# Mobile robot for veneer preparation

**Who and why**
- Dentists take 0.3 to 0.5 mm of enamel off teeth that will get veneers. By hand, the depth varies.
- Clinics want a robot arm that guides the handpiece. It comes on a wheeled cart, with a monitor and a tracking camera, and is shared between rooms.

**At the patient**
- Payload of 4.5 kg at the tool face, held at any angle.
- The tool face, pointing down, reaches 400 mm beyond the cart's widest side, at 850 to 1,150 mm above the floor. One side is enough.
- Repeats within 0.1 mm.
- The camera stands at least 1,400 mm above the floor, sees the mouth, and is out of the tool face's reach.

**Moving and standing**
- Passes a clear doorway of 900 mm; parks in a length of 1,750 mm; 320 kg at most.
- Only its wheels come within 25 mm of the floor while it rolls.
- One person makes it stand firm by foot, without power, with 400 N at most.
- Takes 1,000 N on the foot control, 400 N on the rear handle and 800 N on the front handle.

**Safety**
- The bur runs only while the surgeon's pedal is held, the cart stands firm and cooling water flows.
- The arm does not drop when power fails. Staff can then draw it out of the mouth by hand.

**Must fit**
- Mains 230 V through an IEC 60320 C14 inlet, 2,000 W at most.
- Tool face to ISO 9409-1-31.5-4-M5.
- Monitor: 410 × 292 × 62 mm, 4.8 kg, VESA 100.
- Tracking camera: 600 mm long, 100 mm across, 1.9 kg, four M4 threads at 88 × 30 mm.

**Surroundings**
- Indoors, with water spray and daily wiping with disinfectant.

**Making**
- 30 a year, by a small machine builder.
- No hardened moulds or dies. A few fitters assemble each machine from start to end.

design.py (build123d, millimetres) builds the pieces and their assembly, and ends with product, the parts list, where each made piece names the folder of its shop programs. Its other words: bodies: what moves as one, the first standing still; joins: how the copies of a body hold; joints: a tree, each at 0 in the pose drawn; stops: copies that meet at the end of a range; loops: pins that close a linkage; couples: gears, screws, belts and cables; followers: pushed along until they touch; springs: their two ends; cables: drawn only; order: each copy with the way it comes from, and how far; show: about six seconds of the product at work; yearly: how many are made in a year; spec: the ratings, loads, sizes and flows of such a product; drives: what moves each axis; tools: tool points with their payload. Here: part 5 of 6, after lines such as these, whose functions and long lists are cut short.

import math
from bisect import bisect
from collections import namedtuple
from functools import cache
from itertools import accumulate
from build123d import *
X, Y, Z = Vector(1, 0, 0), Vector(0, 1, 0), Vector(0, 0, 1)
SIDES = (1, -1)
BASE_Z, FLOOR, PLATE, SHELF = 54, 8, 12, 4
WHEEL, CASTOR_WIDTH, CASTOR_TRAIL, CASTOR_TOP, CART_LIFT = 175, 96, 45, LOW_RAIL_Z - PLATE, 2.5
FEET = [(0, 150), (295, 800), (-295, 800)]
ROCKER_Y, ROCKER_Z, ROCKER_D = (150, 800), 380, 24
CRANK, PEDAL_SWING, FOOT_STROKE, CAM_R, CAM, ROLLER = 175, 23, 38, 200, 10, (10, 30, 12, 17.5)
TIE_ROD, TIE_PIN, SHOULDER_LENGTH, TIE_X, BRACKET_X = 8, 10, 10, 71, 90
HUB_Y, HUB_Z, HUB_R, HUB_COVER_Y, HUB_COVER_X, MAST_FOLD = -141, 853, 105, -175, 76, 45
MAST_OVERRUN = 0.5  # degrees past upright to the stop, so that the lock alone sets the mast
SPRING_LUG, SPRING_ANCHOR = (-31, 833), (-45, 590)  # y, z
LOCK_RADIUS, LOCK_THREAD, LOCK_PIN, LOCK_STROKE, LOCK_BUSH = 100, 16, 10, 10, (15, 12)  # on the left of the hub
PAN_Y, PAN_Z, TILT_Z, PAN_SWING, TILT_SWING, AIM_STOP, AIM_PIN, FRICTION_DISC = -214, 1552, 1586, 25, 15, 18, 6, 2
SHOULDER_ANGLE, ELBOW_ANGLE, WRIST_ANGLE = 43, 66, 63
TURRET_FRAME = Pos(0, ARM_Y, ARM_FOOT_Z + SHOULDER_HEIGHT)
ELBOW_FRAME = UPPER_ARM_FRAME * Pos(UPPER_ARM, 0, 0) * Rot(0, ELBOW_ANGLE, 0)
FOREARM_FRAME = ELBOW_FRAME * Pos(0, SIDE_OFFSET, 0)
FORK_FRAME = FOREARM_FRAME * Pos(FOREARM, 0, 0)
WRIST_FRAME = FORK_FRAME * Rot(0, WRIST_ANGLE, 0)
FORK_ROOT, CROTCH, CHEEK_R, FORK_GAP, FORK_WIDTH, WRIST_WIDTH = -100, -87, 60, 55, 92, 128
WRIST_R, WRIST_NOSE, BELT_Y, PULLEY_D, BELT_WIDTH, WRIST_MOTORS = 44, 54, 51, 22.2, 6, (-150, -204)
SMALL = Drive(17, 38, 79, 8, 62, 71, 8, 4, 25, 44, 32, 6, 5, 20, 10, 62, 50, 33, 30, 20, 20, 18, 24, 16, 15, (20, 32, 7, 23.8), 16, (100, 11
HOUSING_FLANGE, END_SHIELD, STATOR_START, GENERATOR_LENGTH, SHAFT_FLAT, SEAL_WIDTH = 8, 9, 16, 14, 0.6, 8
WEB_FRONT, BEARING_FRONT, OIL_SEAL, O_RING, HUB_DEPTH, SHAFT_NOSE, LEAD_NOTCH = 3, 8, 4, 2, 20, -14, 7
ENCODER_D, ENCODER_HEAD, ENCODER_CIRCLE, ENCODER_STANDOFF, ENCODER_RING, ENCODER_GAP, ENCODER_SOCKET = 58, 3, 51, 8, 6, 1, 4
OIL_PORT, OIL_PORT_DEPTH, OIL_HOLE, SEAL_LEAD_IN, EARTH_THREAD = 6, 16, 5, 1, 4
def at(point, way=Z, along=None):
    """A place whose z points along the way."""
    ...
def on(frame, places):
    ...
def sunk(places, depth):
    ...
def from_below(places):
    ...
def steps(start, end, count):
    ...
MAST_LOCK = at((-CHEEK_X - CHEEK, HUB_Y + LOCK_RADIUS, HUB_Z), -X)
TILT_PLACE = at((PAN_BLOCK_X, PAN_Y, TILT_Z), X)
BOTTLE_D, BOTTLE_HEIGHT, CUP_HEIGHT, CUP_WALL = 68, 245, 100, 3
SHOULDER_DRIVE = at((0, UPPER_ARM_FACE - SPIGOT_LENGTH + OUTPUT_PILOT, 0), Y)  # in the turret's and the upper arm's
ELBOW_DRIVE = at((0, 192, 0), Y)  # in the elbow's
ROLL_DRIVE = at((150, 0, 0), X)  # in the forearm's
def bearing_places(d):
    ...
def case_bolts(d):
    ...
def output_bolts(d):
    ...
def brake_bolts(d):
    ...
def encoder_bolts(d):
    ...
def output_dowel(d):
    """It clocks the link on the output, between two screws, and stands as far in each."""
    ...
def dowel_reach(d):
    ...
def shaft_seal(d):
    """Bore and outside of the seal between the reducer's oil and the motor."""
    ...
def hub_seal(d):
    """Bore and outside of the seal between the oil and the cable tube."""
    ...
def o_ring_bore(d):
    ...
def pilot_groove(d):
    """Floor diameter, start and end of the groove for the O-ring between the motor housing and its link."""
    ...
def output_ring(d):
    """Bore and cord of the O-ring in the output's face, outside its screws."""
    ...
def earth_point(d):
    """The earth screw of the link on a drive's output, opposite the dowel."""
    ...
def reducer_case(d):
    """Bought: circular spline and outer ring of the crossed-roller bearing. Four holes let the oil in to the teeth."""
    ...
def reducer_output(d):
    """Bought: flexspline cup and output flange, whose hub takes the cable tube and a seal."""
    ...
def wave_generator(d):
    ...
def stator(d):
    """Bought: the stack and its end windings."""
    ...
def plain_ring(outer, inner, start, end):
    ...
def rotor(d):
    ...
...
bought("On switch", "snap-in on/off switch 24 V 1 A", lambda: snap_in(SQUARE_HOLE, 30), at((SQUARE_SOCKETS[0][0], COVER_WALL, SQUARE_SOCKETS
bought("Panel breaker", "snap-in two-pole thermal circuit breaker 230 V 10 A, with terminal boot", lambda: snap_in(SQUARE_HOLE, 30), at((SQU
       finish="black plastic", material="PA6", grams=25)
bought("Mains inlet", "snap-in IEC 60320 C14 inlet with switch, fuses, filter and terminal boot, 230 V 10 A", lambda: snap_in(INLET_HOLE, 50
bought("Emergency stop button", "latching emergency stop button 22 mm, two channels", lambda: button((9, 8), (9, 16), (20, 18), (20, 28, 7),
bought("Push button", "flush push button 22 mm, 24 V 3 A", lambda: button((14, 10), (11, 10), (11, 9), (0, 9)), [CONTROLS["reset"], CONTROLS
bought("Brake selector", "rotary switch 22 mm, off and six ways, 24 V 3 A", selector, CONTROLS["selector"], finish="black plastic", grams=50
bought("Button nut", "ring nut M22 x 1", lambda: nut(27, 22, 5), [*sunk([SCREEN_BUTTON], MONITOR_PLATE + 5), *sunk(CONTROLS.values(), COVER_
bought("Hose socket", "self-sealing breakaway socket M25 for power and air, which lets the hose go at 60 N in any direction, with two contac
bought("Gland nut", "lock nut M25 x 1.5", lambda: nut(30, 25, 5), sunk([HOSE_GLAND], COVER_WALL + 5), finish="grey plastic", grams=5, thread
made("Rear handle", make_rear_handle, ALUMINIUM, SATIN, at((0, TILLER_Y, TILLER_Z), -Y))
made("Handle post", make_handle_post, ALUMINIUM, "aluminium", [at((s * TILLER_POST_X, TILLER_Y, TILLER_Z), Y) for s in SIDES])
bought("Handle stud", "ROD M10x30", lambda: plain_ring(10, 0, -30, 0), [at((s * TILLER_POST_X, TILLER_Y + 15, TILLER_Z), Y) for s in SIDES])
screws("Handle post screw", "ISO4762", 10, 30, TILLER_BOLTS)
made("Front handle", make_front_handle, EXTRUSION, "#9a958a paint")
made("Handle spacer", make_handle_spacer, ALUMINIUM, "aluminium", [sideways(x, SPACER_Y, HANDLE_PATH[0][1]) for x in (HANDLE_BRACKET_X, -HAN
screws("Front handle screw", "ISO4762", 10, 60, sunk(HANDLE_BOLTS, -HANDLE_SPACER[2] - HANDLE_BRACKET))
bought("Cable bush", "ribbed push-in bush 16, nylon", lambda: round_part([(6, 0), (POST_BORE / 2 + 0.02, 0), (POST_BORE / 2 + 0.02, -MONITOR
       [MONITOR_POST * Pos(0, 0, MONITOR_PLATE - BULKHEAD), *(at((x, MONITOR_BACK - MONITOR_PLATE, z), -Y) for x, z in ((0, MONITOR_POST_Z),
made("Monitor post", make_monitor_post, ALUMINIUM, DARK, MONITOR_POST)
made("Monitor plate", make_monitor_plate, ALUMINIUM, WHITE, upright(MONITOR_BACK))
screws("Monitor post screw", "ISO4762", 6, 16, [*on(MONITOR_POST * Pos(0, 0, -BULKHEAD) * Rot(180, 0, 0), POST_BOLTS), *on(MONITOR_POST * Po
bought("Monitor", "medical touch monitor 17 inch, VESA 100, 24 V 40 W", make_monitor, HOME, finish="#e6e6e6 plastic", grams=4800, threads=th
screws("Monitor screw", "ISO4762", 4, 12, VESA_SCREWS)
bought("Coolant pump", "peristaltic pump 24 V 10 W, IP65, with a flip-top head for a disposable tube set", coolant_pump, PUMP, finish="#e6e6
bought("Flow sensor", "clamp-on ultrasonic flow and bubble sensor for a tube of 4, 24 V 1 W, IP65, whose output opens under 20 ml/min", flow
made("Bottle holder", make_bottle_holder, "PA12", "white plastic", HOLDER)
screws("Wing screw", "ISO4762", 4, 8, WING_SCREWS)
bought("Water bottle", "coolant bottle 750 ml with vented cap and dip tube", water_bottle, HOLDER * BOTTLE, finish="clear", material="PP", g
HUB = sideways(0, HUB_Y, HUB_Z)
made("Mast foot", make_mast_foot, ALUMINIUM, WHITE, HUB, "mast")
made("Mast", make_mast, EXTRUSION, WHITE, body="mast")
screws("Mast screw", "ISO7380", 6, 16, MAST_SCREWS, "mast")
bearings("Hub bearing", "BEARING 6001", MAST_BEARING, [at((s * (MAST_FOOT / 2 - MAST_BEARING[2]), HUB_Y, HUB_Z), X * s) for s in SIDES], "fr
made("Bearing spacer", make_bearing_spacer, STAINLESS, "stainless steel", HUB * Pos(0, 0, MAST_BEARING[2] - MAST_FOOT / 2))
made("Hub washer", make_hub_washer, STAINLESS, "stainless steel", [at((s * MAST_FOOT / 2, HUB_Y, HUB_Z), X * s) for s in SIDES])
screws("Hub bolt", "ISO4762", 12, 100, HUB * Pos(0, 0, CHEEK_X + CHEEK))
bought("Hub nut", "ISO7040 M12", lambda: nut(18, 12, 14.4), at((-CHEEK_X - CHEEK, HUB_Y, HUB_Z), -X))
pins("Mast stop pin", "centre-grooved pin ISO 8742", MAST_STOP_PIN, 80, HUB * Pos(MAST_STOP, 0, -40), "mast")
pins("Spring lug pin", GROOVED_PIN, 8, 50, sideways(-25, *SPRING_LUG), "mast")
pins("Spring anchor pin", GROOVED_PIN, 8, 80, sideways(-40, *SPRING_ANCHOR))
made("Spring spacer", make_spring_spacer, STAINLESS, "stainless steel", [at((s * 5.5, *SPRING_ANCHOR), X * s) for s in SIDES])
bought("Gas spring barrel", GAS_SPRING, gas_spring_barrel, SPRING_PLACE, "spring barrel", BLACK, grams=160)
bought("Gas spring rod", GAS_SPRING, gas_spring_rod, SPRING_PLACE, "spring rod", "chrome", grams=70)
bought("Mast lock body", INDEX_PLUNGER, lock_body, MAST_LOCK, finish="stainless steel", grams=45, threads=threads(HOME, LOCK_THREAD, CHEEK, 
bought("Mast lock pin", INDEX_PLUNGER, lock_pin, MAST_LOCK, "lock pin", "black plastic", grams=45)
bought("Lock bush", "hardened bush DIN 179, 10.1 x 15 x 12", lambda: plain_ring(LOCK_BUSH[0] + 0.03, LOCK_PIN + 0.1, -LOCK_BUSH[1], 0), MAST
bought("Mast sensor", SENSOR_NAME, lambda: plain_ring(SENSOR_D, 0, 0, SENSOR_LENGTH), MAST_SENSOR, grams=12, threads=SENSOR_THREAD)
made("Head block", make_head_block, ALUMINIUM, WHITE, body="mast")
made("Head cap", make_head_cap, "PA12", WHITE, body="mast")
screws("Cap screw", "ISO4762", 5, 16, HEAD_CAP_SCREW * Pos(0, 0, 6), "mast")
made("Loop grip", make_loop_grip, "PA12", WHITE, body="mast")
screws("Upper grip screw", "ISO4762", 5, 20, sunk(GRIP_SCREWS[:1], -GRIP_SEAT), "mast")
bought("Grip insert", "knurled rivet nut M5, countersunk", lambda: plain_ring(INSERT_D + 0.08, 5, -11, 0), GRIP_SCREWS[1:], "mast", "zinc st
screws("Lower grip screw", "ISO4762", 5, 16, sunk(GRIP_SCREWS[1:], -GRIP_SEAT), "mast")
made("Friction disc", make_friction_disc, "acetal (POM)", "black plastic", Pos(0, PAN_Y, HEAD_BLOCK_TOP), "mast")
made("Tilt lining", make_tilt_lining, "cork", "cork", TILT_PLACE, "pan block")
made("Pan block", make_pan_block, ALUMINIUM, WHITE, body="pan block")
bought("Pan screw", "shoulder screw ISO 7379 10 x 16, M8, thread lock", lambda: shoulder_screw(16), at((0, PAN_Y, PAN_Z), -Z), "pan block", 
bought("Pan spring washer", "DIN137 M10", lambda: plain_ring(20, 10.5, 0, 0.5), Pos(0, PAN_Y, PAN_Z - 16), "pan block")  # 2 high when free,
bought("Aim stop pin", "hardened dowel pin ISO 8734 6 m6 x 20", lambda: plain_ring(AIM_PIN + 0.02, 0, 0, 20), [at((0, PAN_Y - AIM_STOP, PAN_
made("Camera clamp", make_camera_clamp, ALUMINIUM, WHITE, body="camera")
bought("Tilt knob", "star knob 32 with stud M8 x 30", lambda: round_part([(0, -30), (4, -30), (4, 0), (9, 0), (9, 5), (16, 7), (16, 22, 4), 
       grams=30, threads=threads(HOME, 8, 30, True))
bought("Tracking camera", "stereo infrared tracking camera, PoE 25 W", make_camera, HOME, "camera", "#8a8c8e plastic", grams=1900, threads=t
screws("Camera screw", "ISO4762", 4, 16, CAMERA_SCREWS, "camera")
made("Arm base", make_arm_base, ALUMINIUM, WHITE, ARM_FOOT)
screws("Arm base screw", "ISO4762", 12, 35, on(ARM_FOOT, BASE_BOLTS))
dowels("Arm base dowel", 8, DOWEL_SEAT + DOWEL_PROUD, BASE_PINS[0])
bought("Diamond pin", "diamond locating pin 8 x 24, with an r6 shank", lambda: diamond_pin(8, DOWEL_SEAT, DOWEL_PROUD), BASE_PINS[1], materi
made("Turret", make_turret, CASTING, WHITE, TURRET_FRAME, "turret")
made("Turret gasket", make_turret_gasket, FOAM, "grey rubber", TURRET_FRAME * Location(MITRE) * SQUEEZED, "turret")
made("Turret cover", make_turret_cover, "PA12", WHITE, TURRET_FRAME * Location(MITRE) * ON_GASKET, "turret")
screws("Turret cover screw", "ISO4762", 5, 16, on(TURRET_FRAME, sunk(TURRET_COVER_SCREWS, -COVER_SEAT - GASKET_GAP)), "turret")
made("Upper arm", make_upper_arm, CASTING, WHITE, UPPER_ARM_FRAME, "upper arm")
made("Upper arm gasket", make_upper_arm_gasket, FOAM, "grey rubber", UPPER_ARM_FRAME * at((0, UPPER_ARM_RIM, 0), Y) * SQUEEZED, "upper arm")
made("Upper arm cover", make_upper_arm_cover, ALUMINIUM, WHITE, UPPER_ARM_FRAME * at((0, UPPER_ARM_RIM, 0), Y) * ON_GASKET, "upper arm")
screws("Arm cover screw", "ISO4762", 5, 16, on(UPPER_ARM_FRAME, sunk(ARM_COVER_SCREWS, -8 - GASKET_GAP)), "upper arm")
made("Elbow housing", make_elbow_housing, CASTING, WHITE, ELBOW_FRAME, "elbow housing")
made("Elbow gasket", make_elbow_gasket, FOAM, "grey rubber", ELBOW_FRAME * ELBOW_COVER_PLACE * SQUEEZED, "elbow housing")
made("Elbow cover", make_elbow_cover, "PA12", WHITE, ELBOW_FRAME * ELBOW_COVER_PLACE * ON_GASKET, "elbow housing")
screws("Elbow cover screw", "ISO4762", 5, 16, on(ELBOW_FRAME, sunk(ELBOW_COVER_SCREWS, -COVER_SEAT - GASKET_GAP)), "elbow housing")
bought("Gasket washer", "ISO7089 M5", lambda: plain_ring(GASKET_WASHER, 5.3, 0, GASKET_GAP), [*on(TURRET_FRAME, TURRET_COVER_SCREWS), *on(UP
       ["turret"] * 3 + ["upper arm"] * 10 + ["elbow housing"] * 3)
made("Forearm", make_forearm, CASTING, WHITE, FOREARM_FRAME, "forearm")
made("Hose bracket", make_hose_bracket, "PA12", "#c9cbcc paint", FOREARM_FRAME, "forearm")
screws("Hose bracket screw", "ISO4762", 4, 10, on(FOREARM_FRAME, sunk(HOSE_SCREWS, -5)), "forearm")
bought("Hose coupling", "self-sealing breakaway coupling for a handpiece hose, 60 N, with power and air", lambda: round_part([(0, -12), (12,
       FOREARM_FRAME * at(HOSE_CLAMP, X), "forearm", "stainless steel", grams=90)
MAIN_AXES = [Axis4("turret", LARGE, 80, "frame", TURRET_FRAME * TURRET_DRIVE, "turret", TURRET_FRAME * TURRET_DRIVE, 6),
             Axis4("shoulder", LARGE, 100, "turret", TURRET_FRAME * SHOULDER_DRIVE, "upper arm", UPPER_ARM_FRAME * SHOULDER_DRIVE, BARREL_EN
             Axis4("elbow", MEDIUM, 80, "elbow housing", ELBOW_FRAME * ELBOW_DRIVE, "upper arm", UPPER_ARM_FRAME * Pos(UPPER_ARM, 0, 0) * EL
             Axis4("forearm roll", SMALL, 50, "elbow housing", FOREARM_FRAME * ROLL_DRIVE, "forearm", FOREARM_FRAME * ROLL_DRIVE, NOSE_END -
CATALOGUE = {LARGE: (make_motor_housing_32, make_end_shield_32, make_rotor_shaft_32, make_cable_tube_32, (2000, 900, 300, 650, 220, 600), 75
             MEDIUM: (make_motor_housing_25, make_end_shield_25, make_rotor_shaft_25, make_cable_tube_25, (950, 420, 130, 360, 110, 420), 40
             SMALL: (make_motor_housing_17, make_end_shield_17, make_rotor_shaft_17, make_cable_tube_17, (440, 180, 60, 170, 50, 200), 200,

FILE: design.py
def list_drive(d):
    housing, shield, shaft, tube, grams, watts, holds, bearing = CATALOGUE[d]
    axes = [a for a in MAIN_AXES if a.drive is d]
    cases, outputs, n = [a.case_place for a in axes], [a.output_place for a in axes], d.size
    fixed, turning, rotors = [a.case_body for a in axes], [a.output_body for a in axes], [f"{a.name} rotor" for a in axes]
    in_each = lambda frames, places: [frame * place for frame in frames for place in places]
    motor, brake = f"frameless servo motor {d.stator} x {d.rotor_length}, {watts} W", f"spring-applied brake {holds} N m, 24 V"
    encoder = f"inductive absolute multi-turn safety encoder, hollow shaft {d.land}, 5 V 0.5 W, turns counted without a battery"
    for a in axes:
        name, reducer = a.name.capitalize(), f"hollow strain wave reducer size {n}, {a.ratio}:1, for an oil bath, with crossed roller bearing"
        bought(f"{name} reducer case", reducer, lambda: reducer_case(d), a.case_place, a.case_body, grams=grams[0])
        bought(f"{name} reducer output", reducer, lambda: reducer_output(d), a.output_place, a.output_body, grams=grams[1], threads=threads(sunk(output_bolts(d), d.floor), d.out_bolt, d.out_length - d.floor + 2))
        bought(f"{name} wave generator", reducer, lambda: wave_generator(d), a.case_place, f"{a.name} rotor", grams=grams[2])
    screws(f"Case screw {n}", "ISO4762", d.bolt, d.bolt_length, in_each(cases, case_bolts(d)), fixed)
    screws(f"Output screw {n}", "ISO4762", d.out_bolt, d.out_length, in_each(outputs, output_bolts(d)), turning)
    dowels(f"Output dowel {n}", d.dowel, 2 * dowel_reach(d), in_each(outputs, sunk([output_dowel(d)], dowel_reach(d))), turning)
    made(f"Motor housing {n}", housing, ALUMINIUM, "aluminium", cases, fixed)
    made(f"End shield {n}", shield, ALUMINIUM, "aluminium", cases, fixed)
    made(f"Rotor shaft {n}", shaft, SHAFT_STEEL, "blackened steel", cases, rotors)
    made(f"Cable tube {n}", tube, STAINLESS, "stainless steel", outputs, turning)
    bought(f"Stator {n}", motor, lambda: stator(d), cases, fixed, "copper", grams=grams[3])
    bought(f"Rotor {n}", motor, lambda: rotor(d), cases, rotors, grams=grams[4])
    stocked = {"what": f"BEARING {bearing}"} if d is SMALL else {"what": f"ball bearing {bearing}-2Z, 30 x 42 x 7", "grams": 12}
    bearings(f"Rotor bearing {n}", sizes=d.bearing, places=in_each(cases, bearing_places(d)), inner_body=rotors, outer_body=fixed, **stocked)
    bought(f"Preload washer {n}", f"wave spring washer for bearing {bearing}", lambda: plain_ring(d.bearing[1] - 0.5, d.bearing[1] - 5.5, -0.6, 0), in_each(cases, bearing_places(d)[1:]), fixed, material="spring steel")  # drawn flat, at its fitted height
    bought(f"Brake body {n}", brake, lambda: brake_body(d), cases, fixed, "blackened steel", grams=0.85 * grams[5], threads=threads(encoder_bolts(d), 3, 8))
    bought(f"Brake disc {n}", brake, lambda: brake_disc(d), cases, rotors, grams=0.15 * grams[5])
    screws(f"Brake screw {n}", "ISO4762", 3, 30 if d is SMALL else 35, in_each(cases, brake_bolts(d)), fixed)
    bought(f"Encoder ring {n}", encoder, lambda: encoder_ring(d), cases, rotors, "blackened steel", grams=20)
    bought(f"Encoder head {n}", encoder, lambda: encoder_head(d), cases, fixed, "black plastic", grams=20)
    # The oil stays between the joint's seal, a seal on each side of the wave generator, and O-rings under the reducer's flange, on the housing's pilot and in the output's face.
    oil_seal = lambda sizes: f"rotary shaft seal {sizes[0]} x {sizes[1]} x {OIL_SEAL}"
    bought(f"Shaft seal {n}", oil_seal(shaft_seal(d)), lambda: lip_seal(shaft_seal(d), OIL_SEAL), in_each(cases, from_below([Pos(0, 0, -d.length - WEB_FRONT)])), fixed, "black rubber", material="rubber FKM")
    bought(f"Hub seal {n}", oil_seal(hub_seal(d)), lambda: lip_seal(hub_seal(d), OIL_SEAL), in_each(outputs, [Pos(0, 0, -HUB_DEPTH)]), turning, "black rubber", material="rubber FKM")
    bought(f"Flange O-ring {n}", f"ORING {o_ring_bore(d)}x{O_RING}", lambda: o_ring(o_ring_bore(d)), in_each(cases, [Pos(0, 0, 0.375 * O_RING - d.length)]), fixed, "black rubber", material="rubber NBR")
    (floor, start, end), (ring, cord) = pilot_groove(d), output_ring(d)
    bought(f"Pilot O-ring {n}", f"ORING {floor:g}x{O_RING}", lambda: o_ring(floor), in_each(cases, [Pos(0, 0, (start + end) / 2)]), fixed, "black rubber", material="rubber NBR")
    bought(f"Output O-ring {n}", f"ORING {ring}x{cord}", lambda: o_ring(ring, cord), in_each(outputs, [Pos(0, 0, -0.375 * cord)]), turning, "black rubber", material="rubber NBR")
    bought(f"Joint seal {n}", f"rotary shaft seal {d.seal[0]} x {d.seal[1]} x {SEAL_WIDTH}", lambda: lip_seal(d.seal, SEAL_WIDTH), [a.case_place * Pos(0, 0, a.mouth - SEAL_WIDTH - 1) for a in axes], fixed, "black rubber",
           material="rubber NBR")


for size in CATALOGUE:
    list_drive(size)
CASE_BODIES = [a.case_body for a in MAIN_AXES]
ENCODER_POSTS = [a.case_place * bolt for a in MAIN_AXES for bolt in encoder_bolts(a.drive)]
standoffs("Encoder standoff", 3, ENCODER_STANDOFF, 6, ENCODER_POSTS, CASE_BODIES)
screws("Encoder screw", "ISO4762", 3, 8, sunk(ENCODER_POSTS, -ENCODER_STANDOFF - ENCODER_HEAD), CASE_BODIES)
bought("Oil plug", "hexagon socket screw plug M6 x 6 with a sealing coat", oil_plug, sunk([*on(ARM_FOOT, BASE_PORTS), *on(TURRET_FRAME, TURRET_PORTS), *on(ELBOW_FRAME, ELBOW_PORTS)], 0.2), CASE_BODIES,
       "stainless steel", material=STAINLESS, threads=threads(HOME, OIL_PORT, OIL_PORT, True))
# Each earth screw clamps ring lugs and a toothed washer on bare metal. Lugs and washers aren't drawn
screws("Link earth screw", "ISO4762", EARTH_THREAD, 6, [*(a.output_place * earth_point(a.drive) for a in MAIN_AXES), ARM_FOOT * BASE_EARTH, ELBOW_FRAME * ELBOW_EARTH, FORK_FRAME * FORK_EARTH],
       [*(a.output_body for a in MAIN_AXES), "frame", "elbow housing", "forearm"])

# Wrist
WRIST_MOTOR = "servo motor 100 W, 12500 rpm at most, with brake 0.4 N m and absolute multi-turn encoder"
BEND_GEARHEAD = "flat strain wave reducer size 17, 50:1, in semi-fluid grease, with crossed roller bearing and input shaft"  # 11 N m rated, 23 at the peak
ROLL_GEARHEAD = "strain wave reducer size 11, 50:1, oil filled, with crossed roller bearing and input shaft"
MITRE_GEARS = "lapped pair of hardened spiral mitre gears, module 1, 20 teeth, with D bores of 8"  # they run in semi-fluid grease, between the housing's seals
BEND_AXIS, WRIST_BEND_AXIS, ROLL_AXIS = FORK_FRAME * ON_BEND, WRIST_FRAME * ON_BEND, WRIST_FRAME * ON_ROLL
MOTORS = on(FORK_FRAME, MOTOR_PLACES)
made("Wrist fork", make_wrist_fork, ALUMINIUM, WHITE, FORK_FRAME, "forearm")
screws("Fork screw", "ISO4762", 5, 25, on(FORK_FRAME, sunk(FORK_BOLTS, FORK_ROOT - CROTCH)), "forearm")
FORK_PIN_PLACES = on(FORK_FRAME, sunk(FORK_PINS, FORK_PIN_REACH))
dowels("Fork dowel", FORK_PIN, 2 * FORK_PIN_REACH, FORK_PIN_PLACES[0], "forearm")
bought("Fork diamond pin", "diamond locating pin 6 x 16, with an r6 shank", lambda: diamond_pin(FORK_PIN, FORK_PIN_REACH, FORK_PIN_REACH), FORK_PIN_PLACES[1], "forearm", material="steel")
made("Wrist cover", make_wrist_cover, "PA12", WHITE, [FORK_FRAME * at((0, s * FORK_WIDTH / 2, 0), Y * s) for s in (-1, 1)], "forearm")
screws("Wrist cover screw", "ISO4762", 4, 12, on(FORK_FRAME, sunk(CHEEK_SCREWS, -7)), "forearm")
made("Bend motor plate", make_bend_motor_plate, STAINLESS, "stainless steel", FORK_FRAME * at((0, -MOTOR_FACE, 0), -Y), "forearm")
made("Roll motor plate", make_roll_motor_plate, STAINLESS, "stainless steel", FORK_FRAME * at((0, MOTOR_FACE, 0), Y), "forearm")
screws("Motor plate screw", "ISO7380", 4, 12, on(FORK_FRAME, PLATE_BOLTS), "forearm")
bought("Wrist motor", WRIST_MOTOR, wrist_motor_case, MOTORS, "forearm", BLACK, grams=430, threads=threads(sunk(MOTOR_BOLTS, MOTOR_PLATE), 3, 7))
bought("Wrist motor rotor", WRIST_MOTOR, wrist_motor_rotor, MOTORS, ["bend motor", "roll motor"], grams=110)
screws("Wrist motor screw", "ISO7380", 3, 10, [motor * bolt for motor in MOTORS for bolt in MOTOR_BOLTS], "forearm")
bought("Motor pulley", "toothed pulley 3M, 24 teeth, without flanges, with a D bore of 8", lambda: pulley(False), sunk(MOTORS, MOTOR_FACE - BELT_Y), ["bend motor", "roll motor"], "aluminium", material="aluminium")
bought("Pulley", "toothed pulley 3M, 24 teeth, flanged, with a D bore of 8", lambda: pulley(True), [BEND_AXIS * Pos(0, 0, -BELT_Y), WRIST_BEND_AXIS * Pos(0, 0, BELT_Y)], ["bend input", "bevel shaft"], "aluminium", material="aluminium")
for name, s, x in zip(("Bend belt", "Roll belt"), (-1, 1), WRIST_MOTORS):
    bought(name, f"toothed belt 3M, {72 - 2 * x} long, {BELT_WIDTH} wide", lambda x=x: belt(x), BEND_AXIS * Pos(0, 0, s * BELT_Y), "forearm", "black rubber", material="rubber CR")
bought("Bend reducer case", BEND_GEARHEAD, lambda: bend_reducer()[0], BEND_AXIS, "forearm", grams=295)
bought("Bend reducer output", BEND_GEARHEAD, lambda: bend_reducer()[1], WRIST_BEND_AXIS, "wrist", grams=80, threads=threads(BEND_OUTPUT_HOLES, 4, 8))
bought("Bend reducer input", BEND_GEARHEAD, lambda: bend_reducer()[2], BEND_AXIS, "bend input", grams=45)
made("Input shield", make_input_shield, ALUMINIUM, "aluminium", BEND_AXIS, "forearm")
bearings("Input bearing", "BEARING 688", PINION_BEARING, [BEND_AXIS * Pos(0, 0, z) for z in INPUT_BEARINGS], "bend input", "forearm")
screws("Bend case screw", "ISO4762", 3, 14, on(FORK_FRAME, BEND_CASE_BOLTS), "forearm")
screws("Bend output screw", "ISO4762", 4, 12, on(WRIST_FRAME, BEND_OUTPUT_BOLTS), "wrist")
made("Wrist housing", make_wrist_housing, ALUMINIUM, DARK, WRIST_FRAME, "wrist")
bought("Wrist seal", f"axial lip seal {WRIST_SEAL[0]} x {WRIST_SEAL[1]}", wrist_seal, [WRIST_FRAME * at((0, s * (FORK_GAP / 2 - 0.5 - WRIST_SEAL[2]), 0), Y * s) for s in SIDES], "wrist", "black rubber", material="rubber FKM")
made("Bevel carrier", make_bevel_carrier, ALUMINIUM, "aluminium", WRIST_BEND_AXIS, "wrist")
screws("Carrier screw", "ISO4762", 3, 8, on(WRIST_FRAME, CARRIER_BOLTS), "wrist")
bearings("Trunnion bearing", "sealed ball bearing 6907, 35 x 55 x 10", CARRIER_BEARING, WRIST_BEND_AXIS * Pos(0, 0, 35), "wrist", "forearm", grams=37)
bearings("Bevel bearing", "BEARING 688", PINION_BEARING, [WRIST_BEND_AXIS * Pos(0, 0, z) for z in BEVEL_BEARINGS], "bevel shaft", "wrist")
made("Bevel shaft", make_bevel_shaft, SHAFT_STEEL, "blackened steel", WRIST_BEND_AXIS, "bevel shaft")
made("Gear spacer", make_gear_spacer, STAINLESS, "stainless steel", WRIST_BEND_AXIS * Pos(0, 0, PINION_BACK), "bevel shaft")
bought("Bevel gear", MITRE_GEARS + ", right hand", lambda: bevel_gear(1), WRIST_BEND_AXIS, "bevel shaft", material="steel")
bought("Mating gear", MITRE_GEARS + ", left hand", lambda: bevel_gear(-1), ROLL_AXIS * Rot(0, 0, 9), "roll input", material="steel")
bought("Roll reducer case", ROLL_GEARHEAD, lambda: roll_reducer()[0], ROLL_AXIS, "wrist", DARK, grams=100)
bought("Roll reducer output", ROLL_GEARHEAD, lambda: roll_reducer()[1], ROLL_AXIS, "flange", grams=55, threads=threads(ROLL_OUTPUT_HOLES, 3, 8))
bought("Roll reducer input", ROLL_GEARHEAD, lambda: roll_reducer()[2], ROLL_AXIS * Rot(0, 0, 9), "roll input", grams=25)
screws("Roll case screw", "ISO4762", 3, 12, on(WRIST_FRAME, ROLL_CASE_BOLTS), "wrist")
made("Tool flange", make_tool_flange, "stainless steel 303", "stainless steel", ROLL_AXIS, "flange")
screws("Flange screw", "ISO10642", 3, 10, on(WRIST_FRAME, FLANGE_BOLTS), "flange")
dowels("Tool dowel", 5, 35, WRIST_FRAME * TOOL_DOWEL * Pos(0, 0, -7.5), "flange")
made("Tool mount", make_tool_mount, ALUMINIUM, DARK, ROLL_AXIS, "flange")
screws("Tool screw", "ISO4762", 5, 25, on(ROLL_AXIS, sunk(STUB_BOLTS, STUB_COUNTERBORE)), "flange")
made("Tool stub", make_tool_stub, "stainless steel 303", "stainless steel", ROLL_AXIS, "flange")

def copies(name):
    shape = PIECES[name].shape()
    return [place * shape for place in PIECES[name].places]


def each(name, *picks):
    """The names of a piece's copies."""
    return [f"{name}-{k}" for k in picks or range(1, len(PIECES[name].places) + 1)]


def one(name):
    return f"{name}-1"


def way_of(place, way=Z):
    return (place * Pos(way)).position - place.position


def numbers(vector):
    return [round(v, 5) + 0.0 for v in vector]


BODIES = {"frame": []}
for piece_name, piece in PIECES.items():
    for copy_name, body_name in zip(each(piece_name), piece.bodies):
        BODIES.setdefault(body_name, []).append(copy_name)


# ---------------------------------------------------------------- joints and drives

def joint(name, parent, child, place, kind="hinge", **more):
    """It turns about, or slides along, the place's z."""
    return {"name": name, "type": kind, "on": parent, "moves": child, "at": numbers(place.position), "axis": numbers(way_of(place)), **more}


def loop(first, second, place):
    return {"between": [first, second], "at": numbers(place.position), "axis": numbers(way_of(place))}


TURRET_ANGLE, WRIST_RATIO = -90, 50
# The arm's ranges are its own. Safety zones in the controller keep it off the cart, the monitor, the mast and itself.
# Another keeps elbow, wrist and tool face within 200 ahead of the turret's axis, so that the arm can't help a load on the front handle to tip the cart.
# The cams move each foot from -0.2 to 38; its range rounds that off
JOINTS = [joint("turret", "frame", "turret", TURRET_FRAME, range=[-180 - TURRET_ANGLE, 180 - TURRET_ANGLE]),
          joint("shoulder", "turret", "upper arm", TURRET_FRAME * SHOULDER_DRIVE, range=[-127.5 - SHOULDER_ANGLE, 127.5 - SHOULDER_ANGLE]),
          joint("elbow", "upper arm", "elbow housing", ELBOW_FRAME * ELBOW_DRIVE, range=[-152.5 - ELBOW_ANGLE, 152.5 - ELBOW_ANGLE]),
          joint("forearm roll", "elbow housing", "forearm", FOREARM_FRAME * ROLL_DRIVE, range=[-270, 270]),
          joint("wrist bend", "forearm", "wrist", BEND_AXIS, range=[-121 - WRIST_ANGLE, 132.5 - WRIST_ANGLE]),
          joint("flange roll", "wrist", "flange", ROLL_AXIS * Pos(0, 0, WRIST_NOSE), range=[-270, 270]),
          *(joint(f"{a.name} rotor", a.case_body, f"{a.name} rotor", a.case_place * bearing_places(a.drive)[0]) for a in MAIN_AXES),
          joint("bend input", "forearm", "bend input", BEND_AXIS * Pos(0, 0, -BELT_Y)),
          joint("bend motor", "forearm", "bend motor", MOTORS[0]),
          joint("roll input", "wrist", "roll input", ROLL_AXIS * Pos(0, 0, PINION_BACK)),
          joint("bevel shaft", "wrist", "bevel shaft", BEND_AXIS * Pos(0, 0, BELT_Y)),
          joint("roll motor", "forearm", "roll motor", MOTORS[1]),
          joint("mast fold", "frame", "mast", HUB, range=[-MAST_FOLD, MAST_OVERRUN], after={"mast lock": LOCK_STROKE}, holds_by=["Gas spring barrel-1", "Gas spring rod-1"]),
          joint("mast lock", "frame", "lock pin", MAST_LOCK, "slide", range=[0, LOCK_STROKE]),
          joint("spring swing", "frame", "spring barrel", sideways(0, *SPRING_ANCHOR)),
          joint("spring stroke", "spring barrel", "spring rod", SPRING_PLACE * Pos(0, 0, 120), "slide", range=[-75, 5]),
          joint("camera pan", "mast", "pan block", Pos(0, PAN_Y, PAN_Z), range=[-PAN_SWING, PAN_SWING], holds_by=["Friction disc-1", "Pan block-1"]),
          joint("camera tilt", "pan block", "camera", TILT_PLACE, range=[-TILT_SWING, TILT_SWING], holds_by=["Tilt lining-1", "Camera clamp-1"]),
          joint("pedal", "frame", "pedal", ROCKERS[0] * sideways(0), range=[-PEDAL_SWING, 0]),
          joint("front rocker", "frame", "front rocker", ROCKERS[1] * sideways(0)),
          joint("tie rod", "pedal", "tie rod", sideways(TIE_X, ROCKER_Y[0], TIE_Z)),
          *(joint(body, "frame", body, guide, "slide", range=[-1, FOOT_STROKE + 1]) for body, guide in zip(FOOT_BODIES, GUIDES)),
          *(joint(f"{n} roller", f"{n} foot", f"{n} roller", place) for n, place in zip(FOOT_NAMES, ROLLERS)),
          *(joint(f"{n} swivel", "frame", f"{n} castor", place * Pos(0, 0, WHEEL)) for n, place in zip(CASTOR_NAMES, CASTOR_PLACES)),
          *(joint(f"{n} wheels", f"{n} castor", f"{n} wheels", place * AXLE) for n, place in zip(CASTOR_NAMES, CASTOR_PLACES))]
LOOPS = [loop("spring rod", "mast", sideways(0, *SPRING_LUG)), loop("tie rod", "front rocker", sideways(TIE_X, ROCKER_Y[1], TIE_Z))]
FOLLOWERS = [{"joint": body, "between": pair, "toward": 1} for body, *pair in zip(FOOT_BODIES, each("Foot roller outer ring"), each("Foot cam"))]
STOPS = [{"joint": name, "at": end, "between": pair} for name, ends, pair in (
    ("mast fold", (-MAST_FOLD, MAST_OVERRUN), ["Mast stop pin-1", "Hub cheek-1"]), ("pedal", (-PEDAL_SWING,), ["Foot bar-1", "Rear bulkhead-1"]), ("pedal", (0,), ["Foot bar-1", "Pedal stop screw-1"]),
    ("camera pan", (-PAN_SWING, PAN_SWING), ["Aim stop pin-1", "Head block-1"]), ("camera tilt", (-TILT_SWING, TILT_SWING), ["Aim stop pin-2", "Camera clamp-1"])) for end in ends]
SPRINGS = [{"copy": copy, "from": ["frame", [x, y, FOOT_SPRING_Z[0]]], "to": [body, [x, y, FOOT_SPRING_Z[1]]]} for copy, body, (x, y) in zip(each("Foot spring"), FOOT_BODIES, FEET)]


def of_axis(axis, part, count=1):
    """The copies of a drive's part that belong to one axis."""
    own = f"{axis.name} {part}".capitalize()
    if own in PIECES:
        return each(own)
    size, k = axis.drive.size, [a for a in MAIN_AXES if a.drive is axis.drive].index(axis)
    name, k = (part, MAIN_AXES.index(axis)) if part in PIECES else (part.format(size) if "{" in part else f"{part} {size}", k)
    return each(name, *range(k * count + 1, (k + 1) * count + 1))


# The elbow's reducer rides on the link that it moves, so its rotor turns the other way.
# The roll motor also follows the wrist's bend, one for one, which its couple leaves out
COUPLES = [*({"follows": f"{a.name} rotor", "drive": a.name, "ratio": a.ratio * (1 if a.name == "elbow" else -1), "between": [*of_axis(a, "Wave generator"), *of_axis(a, "Reducer output")], "unit": True} for a in MAIN_AXES),
           {"follows": "bend input", "drive": "wrist bend", "ratio": -WRIST_RATIO, "between": ["Bend reducer input-1", "Bend reducer output-1"], "unit": True},
           {"follows": "bend motor", "drive": "bend input", "between": ["Motor pulley-1", "Pulley-1"], "belt": "Bend belt-1"},
           {"follows": "roll input", "drive": "flange roll", "ratio": -WRIST_RATIO, "between": ["Roll reducer input-1", "Roll reducer output-1"], "unit": True},
           {"follows": "bevel shaft", "drive": "roll input", "ratio": -1, "between": ["Bevel gear-1", "Mating gear-1"]},
           {"follows": "roll motor", "drive": "bevel shaft", "between": ["Motor pulley-2", "Pulley-2"], "belt": "Roll belt-1"}]
# Speeds and peak torques are the arm's own, as it is tested bolted down. On the cart the controller holds the tool to 250 mm/s and the turret to 150 N m.
DRIVES = [*({"joint": a.name, "by": [*of_axis(a, "Stator"), *of_axis(a, "Rotor")], "rated": rated, "peak": peak, "speed": speed, "brake": True}
            for a, (rated, peak, speed) in zip(MAIN_AXES, ((150, 395, 435), (178, 433, 385), (82, 178, 500), (21, 44, 995)))),
          {"joint": "wrist bend", "by": ["Wrist motor-1", "Wrist motor rotor-1"], "rated": 7, "peak": 23, "speed": 1065, "brake": True},
          {"joint": "flange roll", "by": ["Wrist motor-2", "Wrist motor rotor-2"], "rated": 3.5, "peak": 8.3, "speed": 1445, "brake": True, "with": "wrist bend"}]


# ---------------------------------------------------------------- joins

def pairs(how, firsts, seconds):
    """Each of the firsts is joined to its share of the seconds, or the other way about."""
    count = max(len(firsts), len(seconds))
    return [[firsts[k * len(firsts) // count], seconds[k * len(seconds) // count], how] for k in range(count)]


LOW_RAILS, MID_RAILS, RIGHT_LEFT = each("Long rail", 1, 2), each("Long rail", 3, 4), ("Right", "Left")
WELDS = [(each("Leg"), each("Base plate")), (each("Leg"), LOW_RAILS), (each("Long rail"), each("Rear bulkhead")), (each("Base plate"), each("Rear bulkhead")),
         (each("Long rail") + each("Top rail"), each("Front bulkhead")), (LOW_RAILS, each("Rear castor beam")), (LOW_RAILS, each("Front castor beam")), (LOW_RAILS, each("Low shelf")),
         (each("Lower post"), LOW_RAILS), (each("Lower post"), MID_RAILS), (MID_RAILS, each("High shelf")), (MID_RAILS + each("Rear bulkhead"), each("Cross tube", 1)), (each("Upper post"), MID_RAILS),
         (each("Upper post"), each("Top rail")), *((each("Top rail"), each("Cross tube", k)) for k in (2, 3, 4)), (each("Top rail"), each("Top plate")), (each("Top rail"), each("Arm plate")),
         (each("Hub cheek") + each("Handle pad"), each("Rear bulkhead")), (each("Handle pad"), MID_RAILS), *((each("Hub cheek"), [strap]) for strap in each("Hub strap")), (each("Handle bracket"), each("Arm plate")), (each("Rocker bracket"), LOW_RAILS),
         (MID_RAILS, each("Foot beam")), (each("Rocker hanger"), each("Foot beam"))]
DOORS = ["Right rear door-1", "Front door-1", "Left rear door-1", "Front door-2"]
WAIST_COVERS = ["Name strip-1", "Right neck cover-1", "Control strip-1", "Left neck cover-1"]
BONDS = [(each("Skirt lug"), [f"{s} skirt-1" for s in RIGHT_LEFT]), (each("Lower door lug"), DOORS), (each("Upper door lug"), DOORS), (each("Door magnet"), each("Lower door lug") + each("Upper door lug") + each("Corner lug")),
         *((each(lug), [f"{s} side shell-1" for s in RIGHT_LEFT]) for lug in ("Shell lug", "Corner lug")), (each("Waist lug"), WAIST_COVERS), (each("Connector panel"), each("Right skirt")),
         (each("Trim ring"), ["Deck cover-1", "Deck nose-1"]), (each("Nose lug"), each("Deck nose")), (each("Front baffle"), each("Front cover")), (each("Input bearing outer ring"), each("Input shield")),
         (each("Hose coupling"), each("Hose bracket")), (each("Tilt lining"), each("Pan block")),
         *((of_axis(a, first), of_axis(a, second)) for a in MAIN_AXES for first, second in (("Stator", "Motor housing"), ("Rotor", "Rotor shaft"), ("Cable tube", "Reducer output"),
                                                                                         ("Wave generator", "Rotor shaft"), ("Brake disc", "Rotor shaft"), ("Encoder ring", "Rotor shaft"))),
         *((of_axis(a, "Rotor bearing {} outer ring", 2), of_axis(a, "Motor housing") + of_axis(a, "End shield")) for a in MAIN_AXES), (each("Bevel bearing outer ring"), each("Bevel carrier")), (each("Trunnion bearing outer ring"), each("Wrist fork")),
         (each("Motor pulley") + each("Pulley"), [*each("Wrist motor rotor"), "Bend reducer input-1", "Bevel shaft-1"]), (each("Bevel gear") + each("Mating gear"), ["Bevel shaft-1", "Roll reducer input-1"])]
PRESS_FITS = [(each("Rocker bush"), each("Rocker bracket") + each("Rocker hanger")), (each("Plunger pin"), each("Plunger")), (each("Seat pin"), each("Plunger")), (each("Plunger pin"), each("Foot roller inner ring")),
              (each("Cross pin"), ["Foot cam-1", "Crank-1", "Shaft collar-1", *each("Pedal arm"), "Crank-2", *each("Foot cam", 2, 3)]), (each("Cross pin"), each("Rear rocker shaft") * 5 + each("Front rocker shaft") * 3),
              (each("Foot bar pin"), each("Pedal arm")), (each("Foot bar pin"), each("Foot bar")), (each("Lock bush"), each("Mast foot")),
              (each("Hub bearing outer ring") + each("Mast stop pin") + each("Spring lug pin"), each("Mast foot")), (each("Spring anchor pin"), each("Hub cheek")), (each("Aim stop pin"), each("Pan block")),
              (each("Arm base dowel") + each("Diamond pin"), each("Arm plate")), (each("Tool dowel"), each("Tool flange")), (each("Cable bush"), ["Front bulkhead-1", *each("Monitor plate") * 2]),
              (each("Fork dowel") + each("Fork diamond pin"), each("Forearm")), (each("Input bearing inner ring"), each("Bend reducer input")), (each("Wrist seal"), each("Wrist housing")),
              *((of_axis(a, first), of_axis(a, second)) for a in MAIN_AXES for first, second in (("Shaft seal", "Motor housing"), ("Hub seal", "Reducer output"), ("Output dowel", "Reducer output"))),
              *((of_axis(a, "Rotor bearing {} inner ring", 2), of_axis(a, "Rotor shaft")) for a in MAIN_AXES),
              *((of_axis(a, "Joint seal"), each(link)) for a, link in zip(MAIN_AXES, ("Arm base", "Turret", "Elbow housing", "Elbow housing"))),
              (each("Trunnion bearing inner ring"), each("Bevel carrier")), (each("Bevel bearing inner ring"), each("Bevel shaft")), (each("Grip insert"), each("Mast")),
              (each("Cover insert"), each("Rear cover")), (each("Panel earth stud"), each("Connector panel"))]  # the cover's inserts are melted in, and the grip's rivet nut is upset
JOINS = [*(join for how, groups in (("weld", WELDS), ("glue", BONDS), ("press", PRESS_FITS)) for firsts, seconds in groups for join in pairs(how, firsts, seconds)),
         *pairs("magnet", each("Door magnet"), each("Low shelf") * 8 + each("High shelf") * 8 + each("Low shelf") * 2), *pairs("snap", each("On switch") + each("Panel breaker") + each("Mains inlet"), each("Connector panel")),
         ["Water bottle-1", "Bottle holder-1", "rests"]]


# ---------------------------------------------------------------- order of assembly

def put(names, way, travel, *then):
    """One step. The copies leave along the way, and then by any further moves."""
    names = each(names) if names in list(PIECES) else [names] if isinstance(names, str) else names
    return {"put": names, "path": [numbers(way * travel), *map(numbers, then)]} if then else {"put": names, "from": numbers(way), "travel": travel}


def place_of(copy):
    name, k = copy.rsplit("-", 1)
    return PIECES[name].places[int(k) - 1]


def fit(names, travel, way=Z, then=()):
    """Steps for copies that each come along one of their own axes."""
    by_way = {}
    for copy in each(names) if isinstance(names, str) else names:
        by_way.setdefault(tuple(numbers(way_of(place_of(copy), way))), []).append(copy)
    return [put(group, Vector(direction), travel, *then) for direction, group in by_way.items()]


def first(copy):
    return {"put": [copy]}


def built_aside(name, steps_aside, way, travel, *then):
    return [{"group": name, "steps": steps_aside}, put(f"@{name}", way, travel, *then)]


def rings_of(name, k):
    return [f"{name} inner ring-{k}", f"{name} outer ring-{k}"]


def frame_order():
    return [first("Base plate-1"), put("Leg", Z, 40), put(LOW_RAILS, Z, 40), put("Rear bulkhead", -Y, 40), put("Rear castor beam", X, 500), put("Front castor beam", -Z, 40), put("Low shelf", Z, 40),
            put("Rocker bracket", Z, 60), put("Lower post", Z, 520), put(MID_RAILS, Z, 220), put("Foot beam", X, 620), *(put(f"Rocker hanger-{k}", X * s, 80) for k, s in zip((1, 2), SIDES)),
            put(each("Cross tube", 1), Z, 220), put("Handle pad", Z, 200), put("High shelf", Z, 40), put("Upper post", Z, 40), put("Top rail", Z, 40),
            put(each("Cross tube", 2, 3, 4), Z, 60), put("Top plate", Z, 40), put("Arm plate", Z, 40), put("Front bulkhead", Y, 60), put("Hub cheek", -Y, 60), put("Hub strap", -Y, 60), put("Handle bracket", Z, 40)]


def feet_order():
    rear_way, front_way = (Y * 150, X * 600), (Y * -200, X * 700)
    order = [put("Fan", Y, 45, X * 400), *fit("Fan screw", 50, then=[X * 400]), *fit("Rocker bush", 20), put("Pedal stop nut", Z, 15, Y * 100), put("Pedal stop screw", Z, 40, Y * 100)]
    for k, out in enumerate((X, X, -X), 1):
        order += [put(f"Foot guide-{k}", Z, FLOOR + 1, out * 400), put(each("Guide screw", *range(3 * k - 2, 3 * k + 1)), Z, GUIDE_HEIGHT + 2, out * 400),
                  *(put(f"{name}-{k}", Z, 80, *((Y * -56, Z * -70, X * 600) if k == 1 else [out * 120])) for name in ("Foot spring", "Spring seat")),
                  *built_aside(f"foot {k}", [first(f"Foot pad-{k}"), put(f"Pad nut-{k}", Z, 30), put(f"Plunger-{k}", Z, 30)], -Z, 210), put(f"Seat pin-{k}", out, 420),
                  put(rings_of("Foot roller", k), Z, 100, *(rear_way if k == 1 else [out * 120])), put(f"Plunger pin-{k}", out, 420)]
    order += [put([f"{kind} {part}-{k}" for part in ("stem", "body", "wheels")], -Z, 200) for kind in ("Braked castor", "Castor") for k in (1, 2)]
    return [*order, put(["Foot cam-1", "Crank-1", "Shaft collar-1"], Z, 60, *rear_way), put("Crank-2", Z, 60, *front_way), put("Foot cam-2", Z, 60, X * 120), put("Foot cam-3", Z, 60, X * -120),
            put("Rear rocker shaft", X, 400), put("Front rocker shaft", X, 660), *fit("Foot sensor", 200), *fit(["Sensor nut-1"], 200), *(put(f"Pedal arm-{k}", X * s, 200) for k, s in zip((1, 2), SIDES)),
            *fit("Cross pin", 100, then=[X * 700]), put("Tie rod", -X, 20, Z * -50, Y * 950), *fit("Tie screw", 25, then=[Z * 60, *rear_way]),
            *built_aside("rear cover", [first("Rear cover-1"), *fit("Cover insert", 15)], -Y, 40), *fit("Rear cover screw", 25), *fit("Insert screw", 20),
            put("Foot bar", -Y, 300), *fit("Foot bar screw", 200), *fit("Foot bar pin", 200), put("Earth screw", Z, 62, X * 600)]


def mast_order():
    hub = [first("Mast foot-1"), put(rings_of("Hub bearing", 1), X, 20), put("Bearing spacer", -X, 60), put(rings_of("Hub bearing", 2), -X, 20), put(["Gas spring barrel-1", "Gas spring rod-1"], -Z, 40), put("Spring lug pin", X, 60),
           put("Lock bush", -X, 20)]
    camera = [first("Camera clamp-1"), put("Tracking camera", Y, 30), *fit("Camera screw", 25)]
    head = [first("Head block-1"), put("Friction disc", Z, 20), *built_aside("pan block", [first("Pan block-1"), *fit("Aim stop pin", 20)], Z, 70), put("Pan spring washer", -Z, 50), *fit("Pan screw", 50)]
    return [*built_aside("hub", hub, Y, 30, Z * 400), put("Hub washer", -Y, 60), *fit("Hub bolt", 110), *fit("Hub nut", 30), put("Mast stop pin", X, 90), put("Spring spacer", -Y, 120), put("Spring anchor pin", X, 90),
            *fit("Mast sensor", 40), *fit(["Sensor nut-2"], 30), put(["Mast lock body-1", "Mast lock pin-1"], -X, 40), put("Mast", Z, 70), put("Grip insert", -Y, 20),
            *built_aside("head", head, Z, 60), *fit("Mast screw", 20), put("Head cap", Z, 100), *fit("Cap screw", 30), put("Loop grip", -Y, 20), *fit("Upper grip screw", 80), *fit("Lower grip screw", 80),
            put("Tilt lining", X, 20), *built_aside("camera", camera, X, 20, Y * 80), *fit("Tilt knob", 40)]


def hub_cover_order():
    return [put("Hub shroud", -Y, 200), *fit("Inner screw", 20), put("Hub cover", -Y, 90), put(each("Hub cover screw", 1, 2), Y, 25, X * 200), put(each("Hub cover screw", 3, 4), Y, 25, X * -200),
            put("Right tower", X, 110), put("Cross bar", -X, 20, Z * 60), put("Left tower", -X, 110), *fit("Latch", 50), *fit("Latch screw", 50), put("Guard rail", Z, 40), *fit("Rail screw", 35),
            *built_aside("handle", [first("Rear handle-1"), put("Handle stud", Y, 25), put("Handle post", Y, 25)], -Y, 200), *fit("Handle post screw", 40), put("Low plate", -Y, 20), *fit("Low plate screw", 20)]


def equipment_order():
    order = [put("Interlock standoff", Z, 15, X * 400), put("Interlock board", Z, 15, X * 400), *fit("Interlock screw", 25, then=[X * 400])]
    screws_left = each("Base unit screw") + each("Shelf unit screw")
    for name in sorted(UNITS, key=lambda unit: (UNITS[unit][1][2], abs(UNITS[unit][1][0]))):
        x, y, z = UNITS[name][1]
        out = X * (700 if x > 0 else -700)
        own = [s for s in screws_left if any((place_of(s).position - (Pos(x, y, z) * hole).position).length < 1 for hole in unit_holes(UNITS[name][0]))]
        order += [put(name, Z, 4, out), put(own, Z, 20, out)]
    return order


def cover_order():
    """The lugs go on the frame first. Each skin is then shimmed to its seams, and bonded to them where it stands."""
    panel = [*built_aside("panel", [first("Connector panel-1"), *fit("Panel earth stud", 15, -Z), *fit("Panel earth nut", 20)], Y, 20),
             *fit("Panel socket", 40), *fit("Earth stud", 30), *fit("Socket nut", 30, -Z), *fit("On switch", 45), *fit("Panel breaker", 45), *fit("Mains inlet", 65)]
    controls = [put("Control bracket", X, 20), *fit(["Emergency stop button-2", *each("Push button"), "Brake selector-1"], 55), *fit(each("Button nut", 2, 3, 4, 5), 45, -Z)]
    fittings = {"Right skirt-1": panel, "Control strip-1": controls}
    order = [put([f"{s} collar-1"], X * way, 220) for s, way in zip(RIGHT_LEFT, SIDES)] + fit("Collar screw", 15)
    for k, (side, out) in enumerate(zip(RIGHT_LEFT, (X, -X))):
        two, three, four = (range(n * k + 1, n * k + n + 1) for n in (2, 3, 4))
        order += [put(each("Skirt lug", *two), out, 200), put(each("Skirt lug screw", *two), Z, 190, out * 200), put(each("Shell lug", *three), out, 200), put(each("Shell screw", *three), Z, 20),
                  put(each("Waist lug", *four), out, 200), put(each("Waist screw", *four), Z, 25), put(each("Door magnet", *four, *(n + 8 for n in four), 17 + k), out, 200),
                  put(each("Lower door lug", *four) + each("Upper door lug", *four) + each("Corner lug", k + 1), Z, 6, out * 200)]
        for cover in (f"{side} skirt-1", f"{side} side shell-1", *WAIST_COVERS[2 * k:2 * k + 2], *DOORS[2 * k:2 * k + 2]):
            order += built_aside(cover, [first(cover), *fittings[cover]], out, 200) if cover in fittings else [put([cover], out, 200)]
    monitor = [first("Monitor post-1"), put("Monitor plate", Y, 20), put(each("Cable bush", 2, 3), Y, 10), *fit(each("Monitor post screw", 5, 6, 7, 8), 25), put("Emergency stop button-1", Y, 55), put("Button nut-1", -Y, 45),
               put(["Coolant pump-1", "Flow sensor-1", "Bottle holder-1"], -Y, 20), *fit("Wing screw", 80)]
    return [put("Cable bush-1", -Y, 25), *fit("Front standoff", 15), *built_aside("front cover", [first("Front cover-1"), put("Front baffle", -Y, 30)], Y, 80), *fit("Front screw", 15), *order, *fit("Control screw", 15), *fit("Skirt screw", 15),
            put("Handle spacer", Z, 40), put("Front handle", Y, 60, Z * 400), *fit("Front handle screw", 75),
            *built_aside("monitor bracket", monitor, Y, 60), *fit(each("Monitor post screw", 1, 2, 3, 4), 25), put("Monitor", Y, 20), *fit("Monitor screw", 20), put("Water bottle", Z, CUP_HEIGHT + 5, X * -100)]


def deck_order():
    """The deck closes round the finished arm, and opens again with the arm in place."""
    nose = [first("Deck nose-1"), put("Trim ring-2", Z, 20), *fit("Hose socket", 25), *fit("Gland nut", 20, -Z), put("Nose lug", -Z, 20)]
    return [put("Nose standoff", Z, 15), put("Deck standoff", Z, 15), *built_aside("nose", nose, Y, 148, X * -500), *fit("Nose screw", 20),
            *built_aside("deck", [first("Deck cover-1"), put("Trim ring-1", Z, 20)], -Y, 70, Z * 470, X * -600), *fit("Deck screw", 15), put("Lid stud", Z, 35), put("Deck lid", Z, 30), put("Post base", Z, 25), put("Lid post", Z, 20)]


def drive_order(axis):
    """The drive is built on the bench, and goes into its link as one."""
    d, out, part = axis.drive, way_of(axis.case_place), lambda name, count=1: of_axis(axis, name, count)
    front, rear = zip(part("Rotor bearing {} inner ring", 2), part("Rotor bearing {} outer ring", 2))
    shaft = [first(*part("Rotor shaft")), put(part("Rotor"), out, 70), put(list(rear), -out, 50), put(list(front), out, 40)]
    reducer = [{"put": part("Reducer case") + part("Reducer output")}, put(part("Hub seal"), -out, 50), put(part("Flange O-ring"), -out, 15), put(part("Wave generator"), -out, 30), put(part("Output dowel"), out, 15),
               put(part("Output O-ring"), out, 15)]
    bench = [first(*part("Motor housing")), {"put": part("Pilot O-ring"), "in_place": "opened"}, put(part("Shaft seal"), out, 15), put(part("Stator"), -out, 60), *built_aside(f"{axis.name} shaft", shaft, -out, 130), put(part("Preload washer"), -out, 50),
             put(part("End shield"), -out, 50), put(part("Brake body") + part("Brake disc"), -out, 40), put(part("Brake screw", 4), -out, 40), put(part("Encoder ring"), -out, 15), put(part("Encoder standoff", 3), -out, 15),
             put(part("Encoder head"), -out, 15), put(part("Encoder screw", 3), -out, 15), *built_aside(f"{axis.name} reducer", reducer, out, 60), put(part("Cable tube"), out, 170)]
    return [*built_aside(f"{axis.name} drive", bench, out, 180), put(part("Case screw", d.bolts), out, 90), put(part("Joint seal"), out, 50)]


def output_screws(axis):
    return put(of_axis(axis, "Output screw", axis.drive.out_bolts) + of_axis(axis, "Link earth screw"), way_of(axis.case_place), axis.drive.out_length + 5)


def wrist_order():
    """The wrist is built, and its belts are tensioned, on the bench. It goes into the forearm, and comes out for service, as one."""
    along, tool = way_of(FORK_FRAME, X), way_of(ROLL_AXIS)
    fork = [first("Wrist fork-1"), *fit(["Link earth screw-7"], 30)]
    for k, (plate, side) in enumerate((("Bend motor plate", -Y), ("Roll motor plate", Y)), 1):
        motor = [first(one(plate)), put([f"Wrist motor-{k}", f"Wrist motor rotor-{k}"], -side, 25), *fit(each("Wrist motor screw", *range(4 * k - 3, 4 * k + 1)), 15), put(f"Motor pulley-{k}", side, 20)]
        fork += built_aside(f"wrist motor {k}", motor, side, 100)
    roll = [{"put": [f"Roll reducer {part}-1" for part in ("case", "output", "input")]}, put("Mating gear", -tool, 20)]
    carrier = [first("Bevel carrier-1"), put(rings_of("Bevel bearing", 1), -Y, 15), put("Bevel shaft", Y, 50), put(rings_of("Bevel bearing", 2), Y, 25), put("Gear spacer", -Y, 20), put("Bevel gear", -Y, 20)]
    # The input stands on its wave generator's flat face, and each bearing is pressed on by its inner ring; the shield slides over them, and is bonded.
    bend_input = [first("Bend reducer input-1"), *(put(rings_of("Input bearing", k), -Y, 25) for k in (2, 1)), put("Input shield", -Y, 25)]
    fork += [*fit("Motor plate screw", 20), *built_aside("wrist housing", [first("Wrist housing-1"), *fit("Wrist seal", 10)], along, 120),
             put([f"Bend reducer {part}-1" for part in ("case", "output")], -Y, 40), *built_aside("bend input", bend_input, -Y, 30), *fit("Bend case screw", 20), *fit("Bend output screw", 80),
             *built_aside("roll reducer", roll, tool, 60), *fit("Roll case screw", 20), *built_aside("carrier", carrier, Y, 50), *fit("Carrier screw", 30), put(rings_of("Trunnion bearing", 1), Y, 30),
             put("Pulley-1", -Y, 20), put("Pulley-2", Y, 20), {"put": ["Bend belt-1", "Roll belt-1"], "in_place": "wound"}]  # each belt is hung between its flanges, and slid on to the motor's pulley while that plate is slack
    return [put(["Fork dowel-1", "Fork diamond pin-1"], along, 20), *built_aside("wrist unit", fork, along, 160), *(put(each("Fork screw", k, k + 2), along, 26, way_of(FORK_FRAME) * (60 * s)) for k, s in ((1, -1), (2, 1))), *fit("Wrist cover", 25), *fit("Wrist cover screw", 30),
            *fit("Tool flange", 15), *fit("Flange screw", 20), *fit("Tool dowel", 15), *fit("Tool mount", 40), *fit("Tool stub", 20), *fit("Tool screw", 35)]


def arm_order():
    """The arm is built, wired, filled with oil and calibrated on a bench, and is lowered on to its pins as one."""
    turret, shoulder, elbow, roll = MAIN_AXES
    housing = [first("Elbow housing-1"), *fit(["Link earth screw-6"], 15), *drive_order(elbow), *drive_order(roll)]
    arm = [first("Arm base-1"), *fit(["Link earth screw-5"], 80), *drive_order(turret), put("Turret", Z, 30), output_screws(turret), *drive_order(shoulder), put("Upper arm", Y, 30), output_screws(shoulder), *built_aside("elbow", housing, -Y, 50),
           output_screws(elbow), *fit("Forearm", 60, X), output_screws(roll), *wrist_order(), *fit("Oil plug", 15), *fit("Turret gasket", 30), *fit("Upper arm gasket", 20), *fit("Elbow gasket", 20), *fit("Gasket washer", 20),
           *fit("Turret cover", 30), *fit("Turret cover screw", 60), *fit("Upper arm cover", 20), *fit("Arm cover screw", 30), *fit("Elbow cover", 20), *fit("Elbow cover screw", 35),
           *fit("Hose bracket", 20), *fit("Hose bracket screw", 20), *fit("Hose coupling", 30)]
    return [put(["Arm base dowel-1", "Diamond pin-1"], Z, 30), *built_aside("arm", arm, Z, 300), put(each("Arm base screw", 1, 4), Z, 160, X * 300), put(each("Arm base screw", 2, 3), Z, 160, X * -300)]



def cable(d, finish, *legs):
    """Straight runs with round corners. A leg is a body and its corners; a corner's fourth number is its radius."""
    corners = [(body, Vector(*tuple(p)[:3]), tuple(p)[3] if len(tuple(p)) > 3 else 3.6 * d) for body, *points in legs for p in points]
    ways = [(b[1] - a[1]).normalized() for a, b in zip(corners, corners[1:])]
    through = [(corners[0][0], corners[0][1], ways[0])]
    for (body, corner, radius), before, after in zip(corners[1:], ways, ways[1:]):
        tangent = radius * math.tan(math.radians(before.get_angle(after)) / 2)
        through += [(body, corner - before * tangent, before), (body, corner + after * tangent, after)][:1 + (tangent > 0.01)]
    return {"d": d, "finish": finish, "through": [[body, numbers(point), numbers(way)] for body, point, way in (*through, (corners[-1][0], corners[-1][1], ways[-1]))]}


def socket(unit, k):
    """The mouth of a unit's socket, counted from the left."""
    (wide, long, high), place = UNITS[unit]
    return Vector(place) + (steps(-0.3 * wide, 0.3 * wide, 1 + wide // 100)[k], long / 2 + SOCKET_RIM, high / 2 + 3.5)


def plug(unit, k, y):
    """A cable's way out of a socket, as far as y."""
    mouth = socket(unit, k)
    return [mouth, Vector(mouth.X, y, mouth.Z)]


def within(frame, *points):
    return [(frame * Pos(*point)).position for point in points]


# One harness of loose ETFE wires in a sleeve goes to each axis: four motor cores (0.75 mm2 to axes 1 to 3, 0.34 to the others), a brake pair and a screened encoder lead.
HARNESS = (7, 7, 7, 6, 6, 6)
LANES = ((0, 0), (-0.5, 0), (6.6, 0), (-7.1, 0), (0, 6.6), (0, -6.6))  # in the turret's and the shoulder's tube
ELBOW_LANES = {2: (-4, 4), 3: (-4, -3.5), 4: (3.5, 3.3), 5: (3.5, -3.3)}
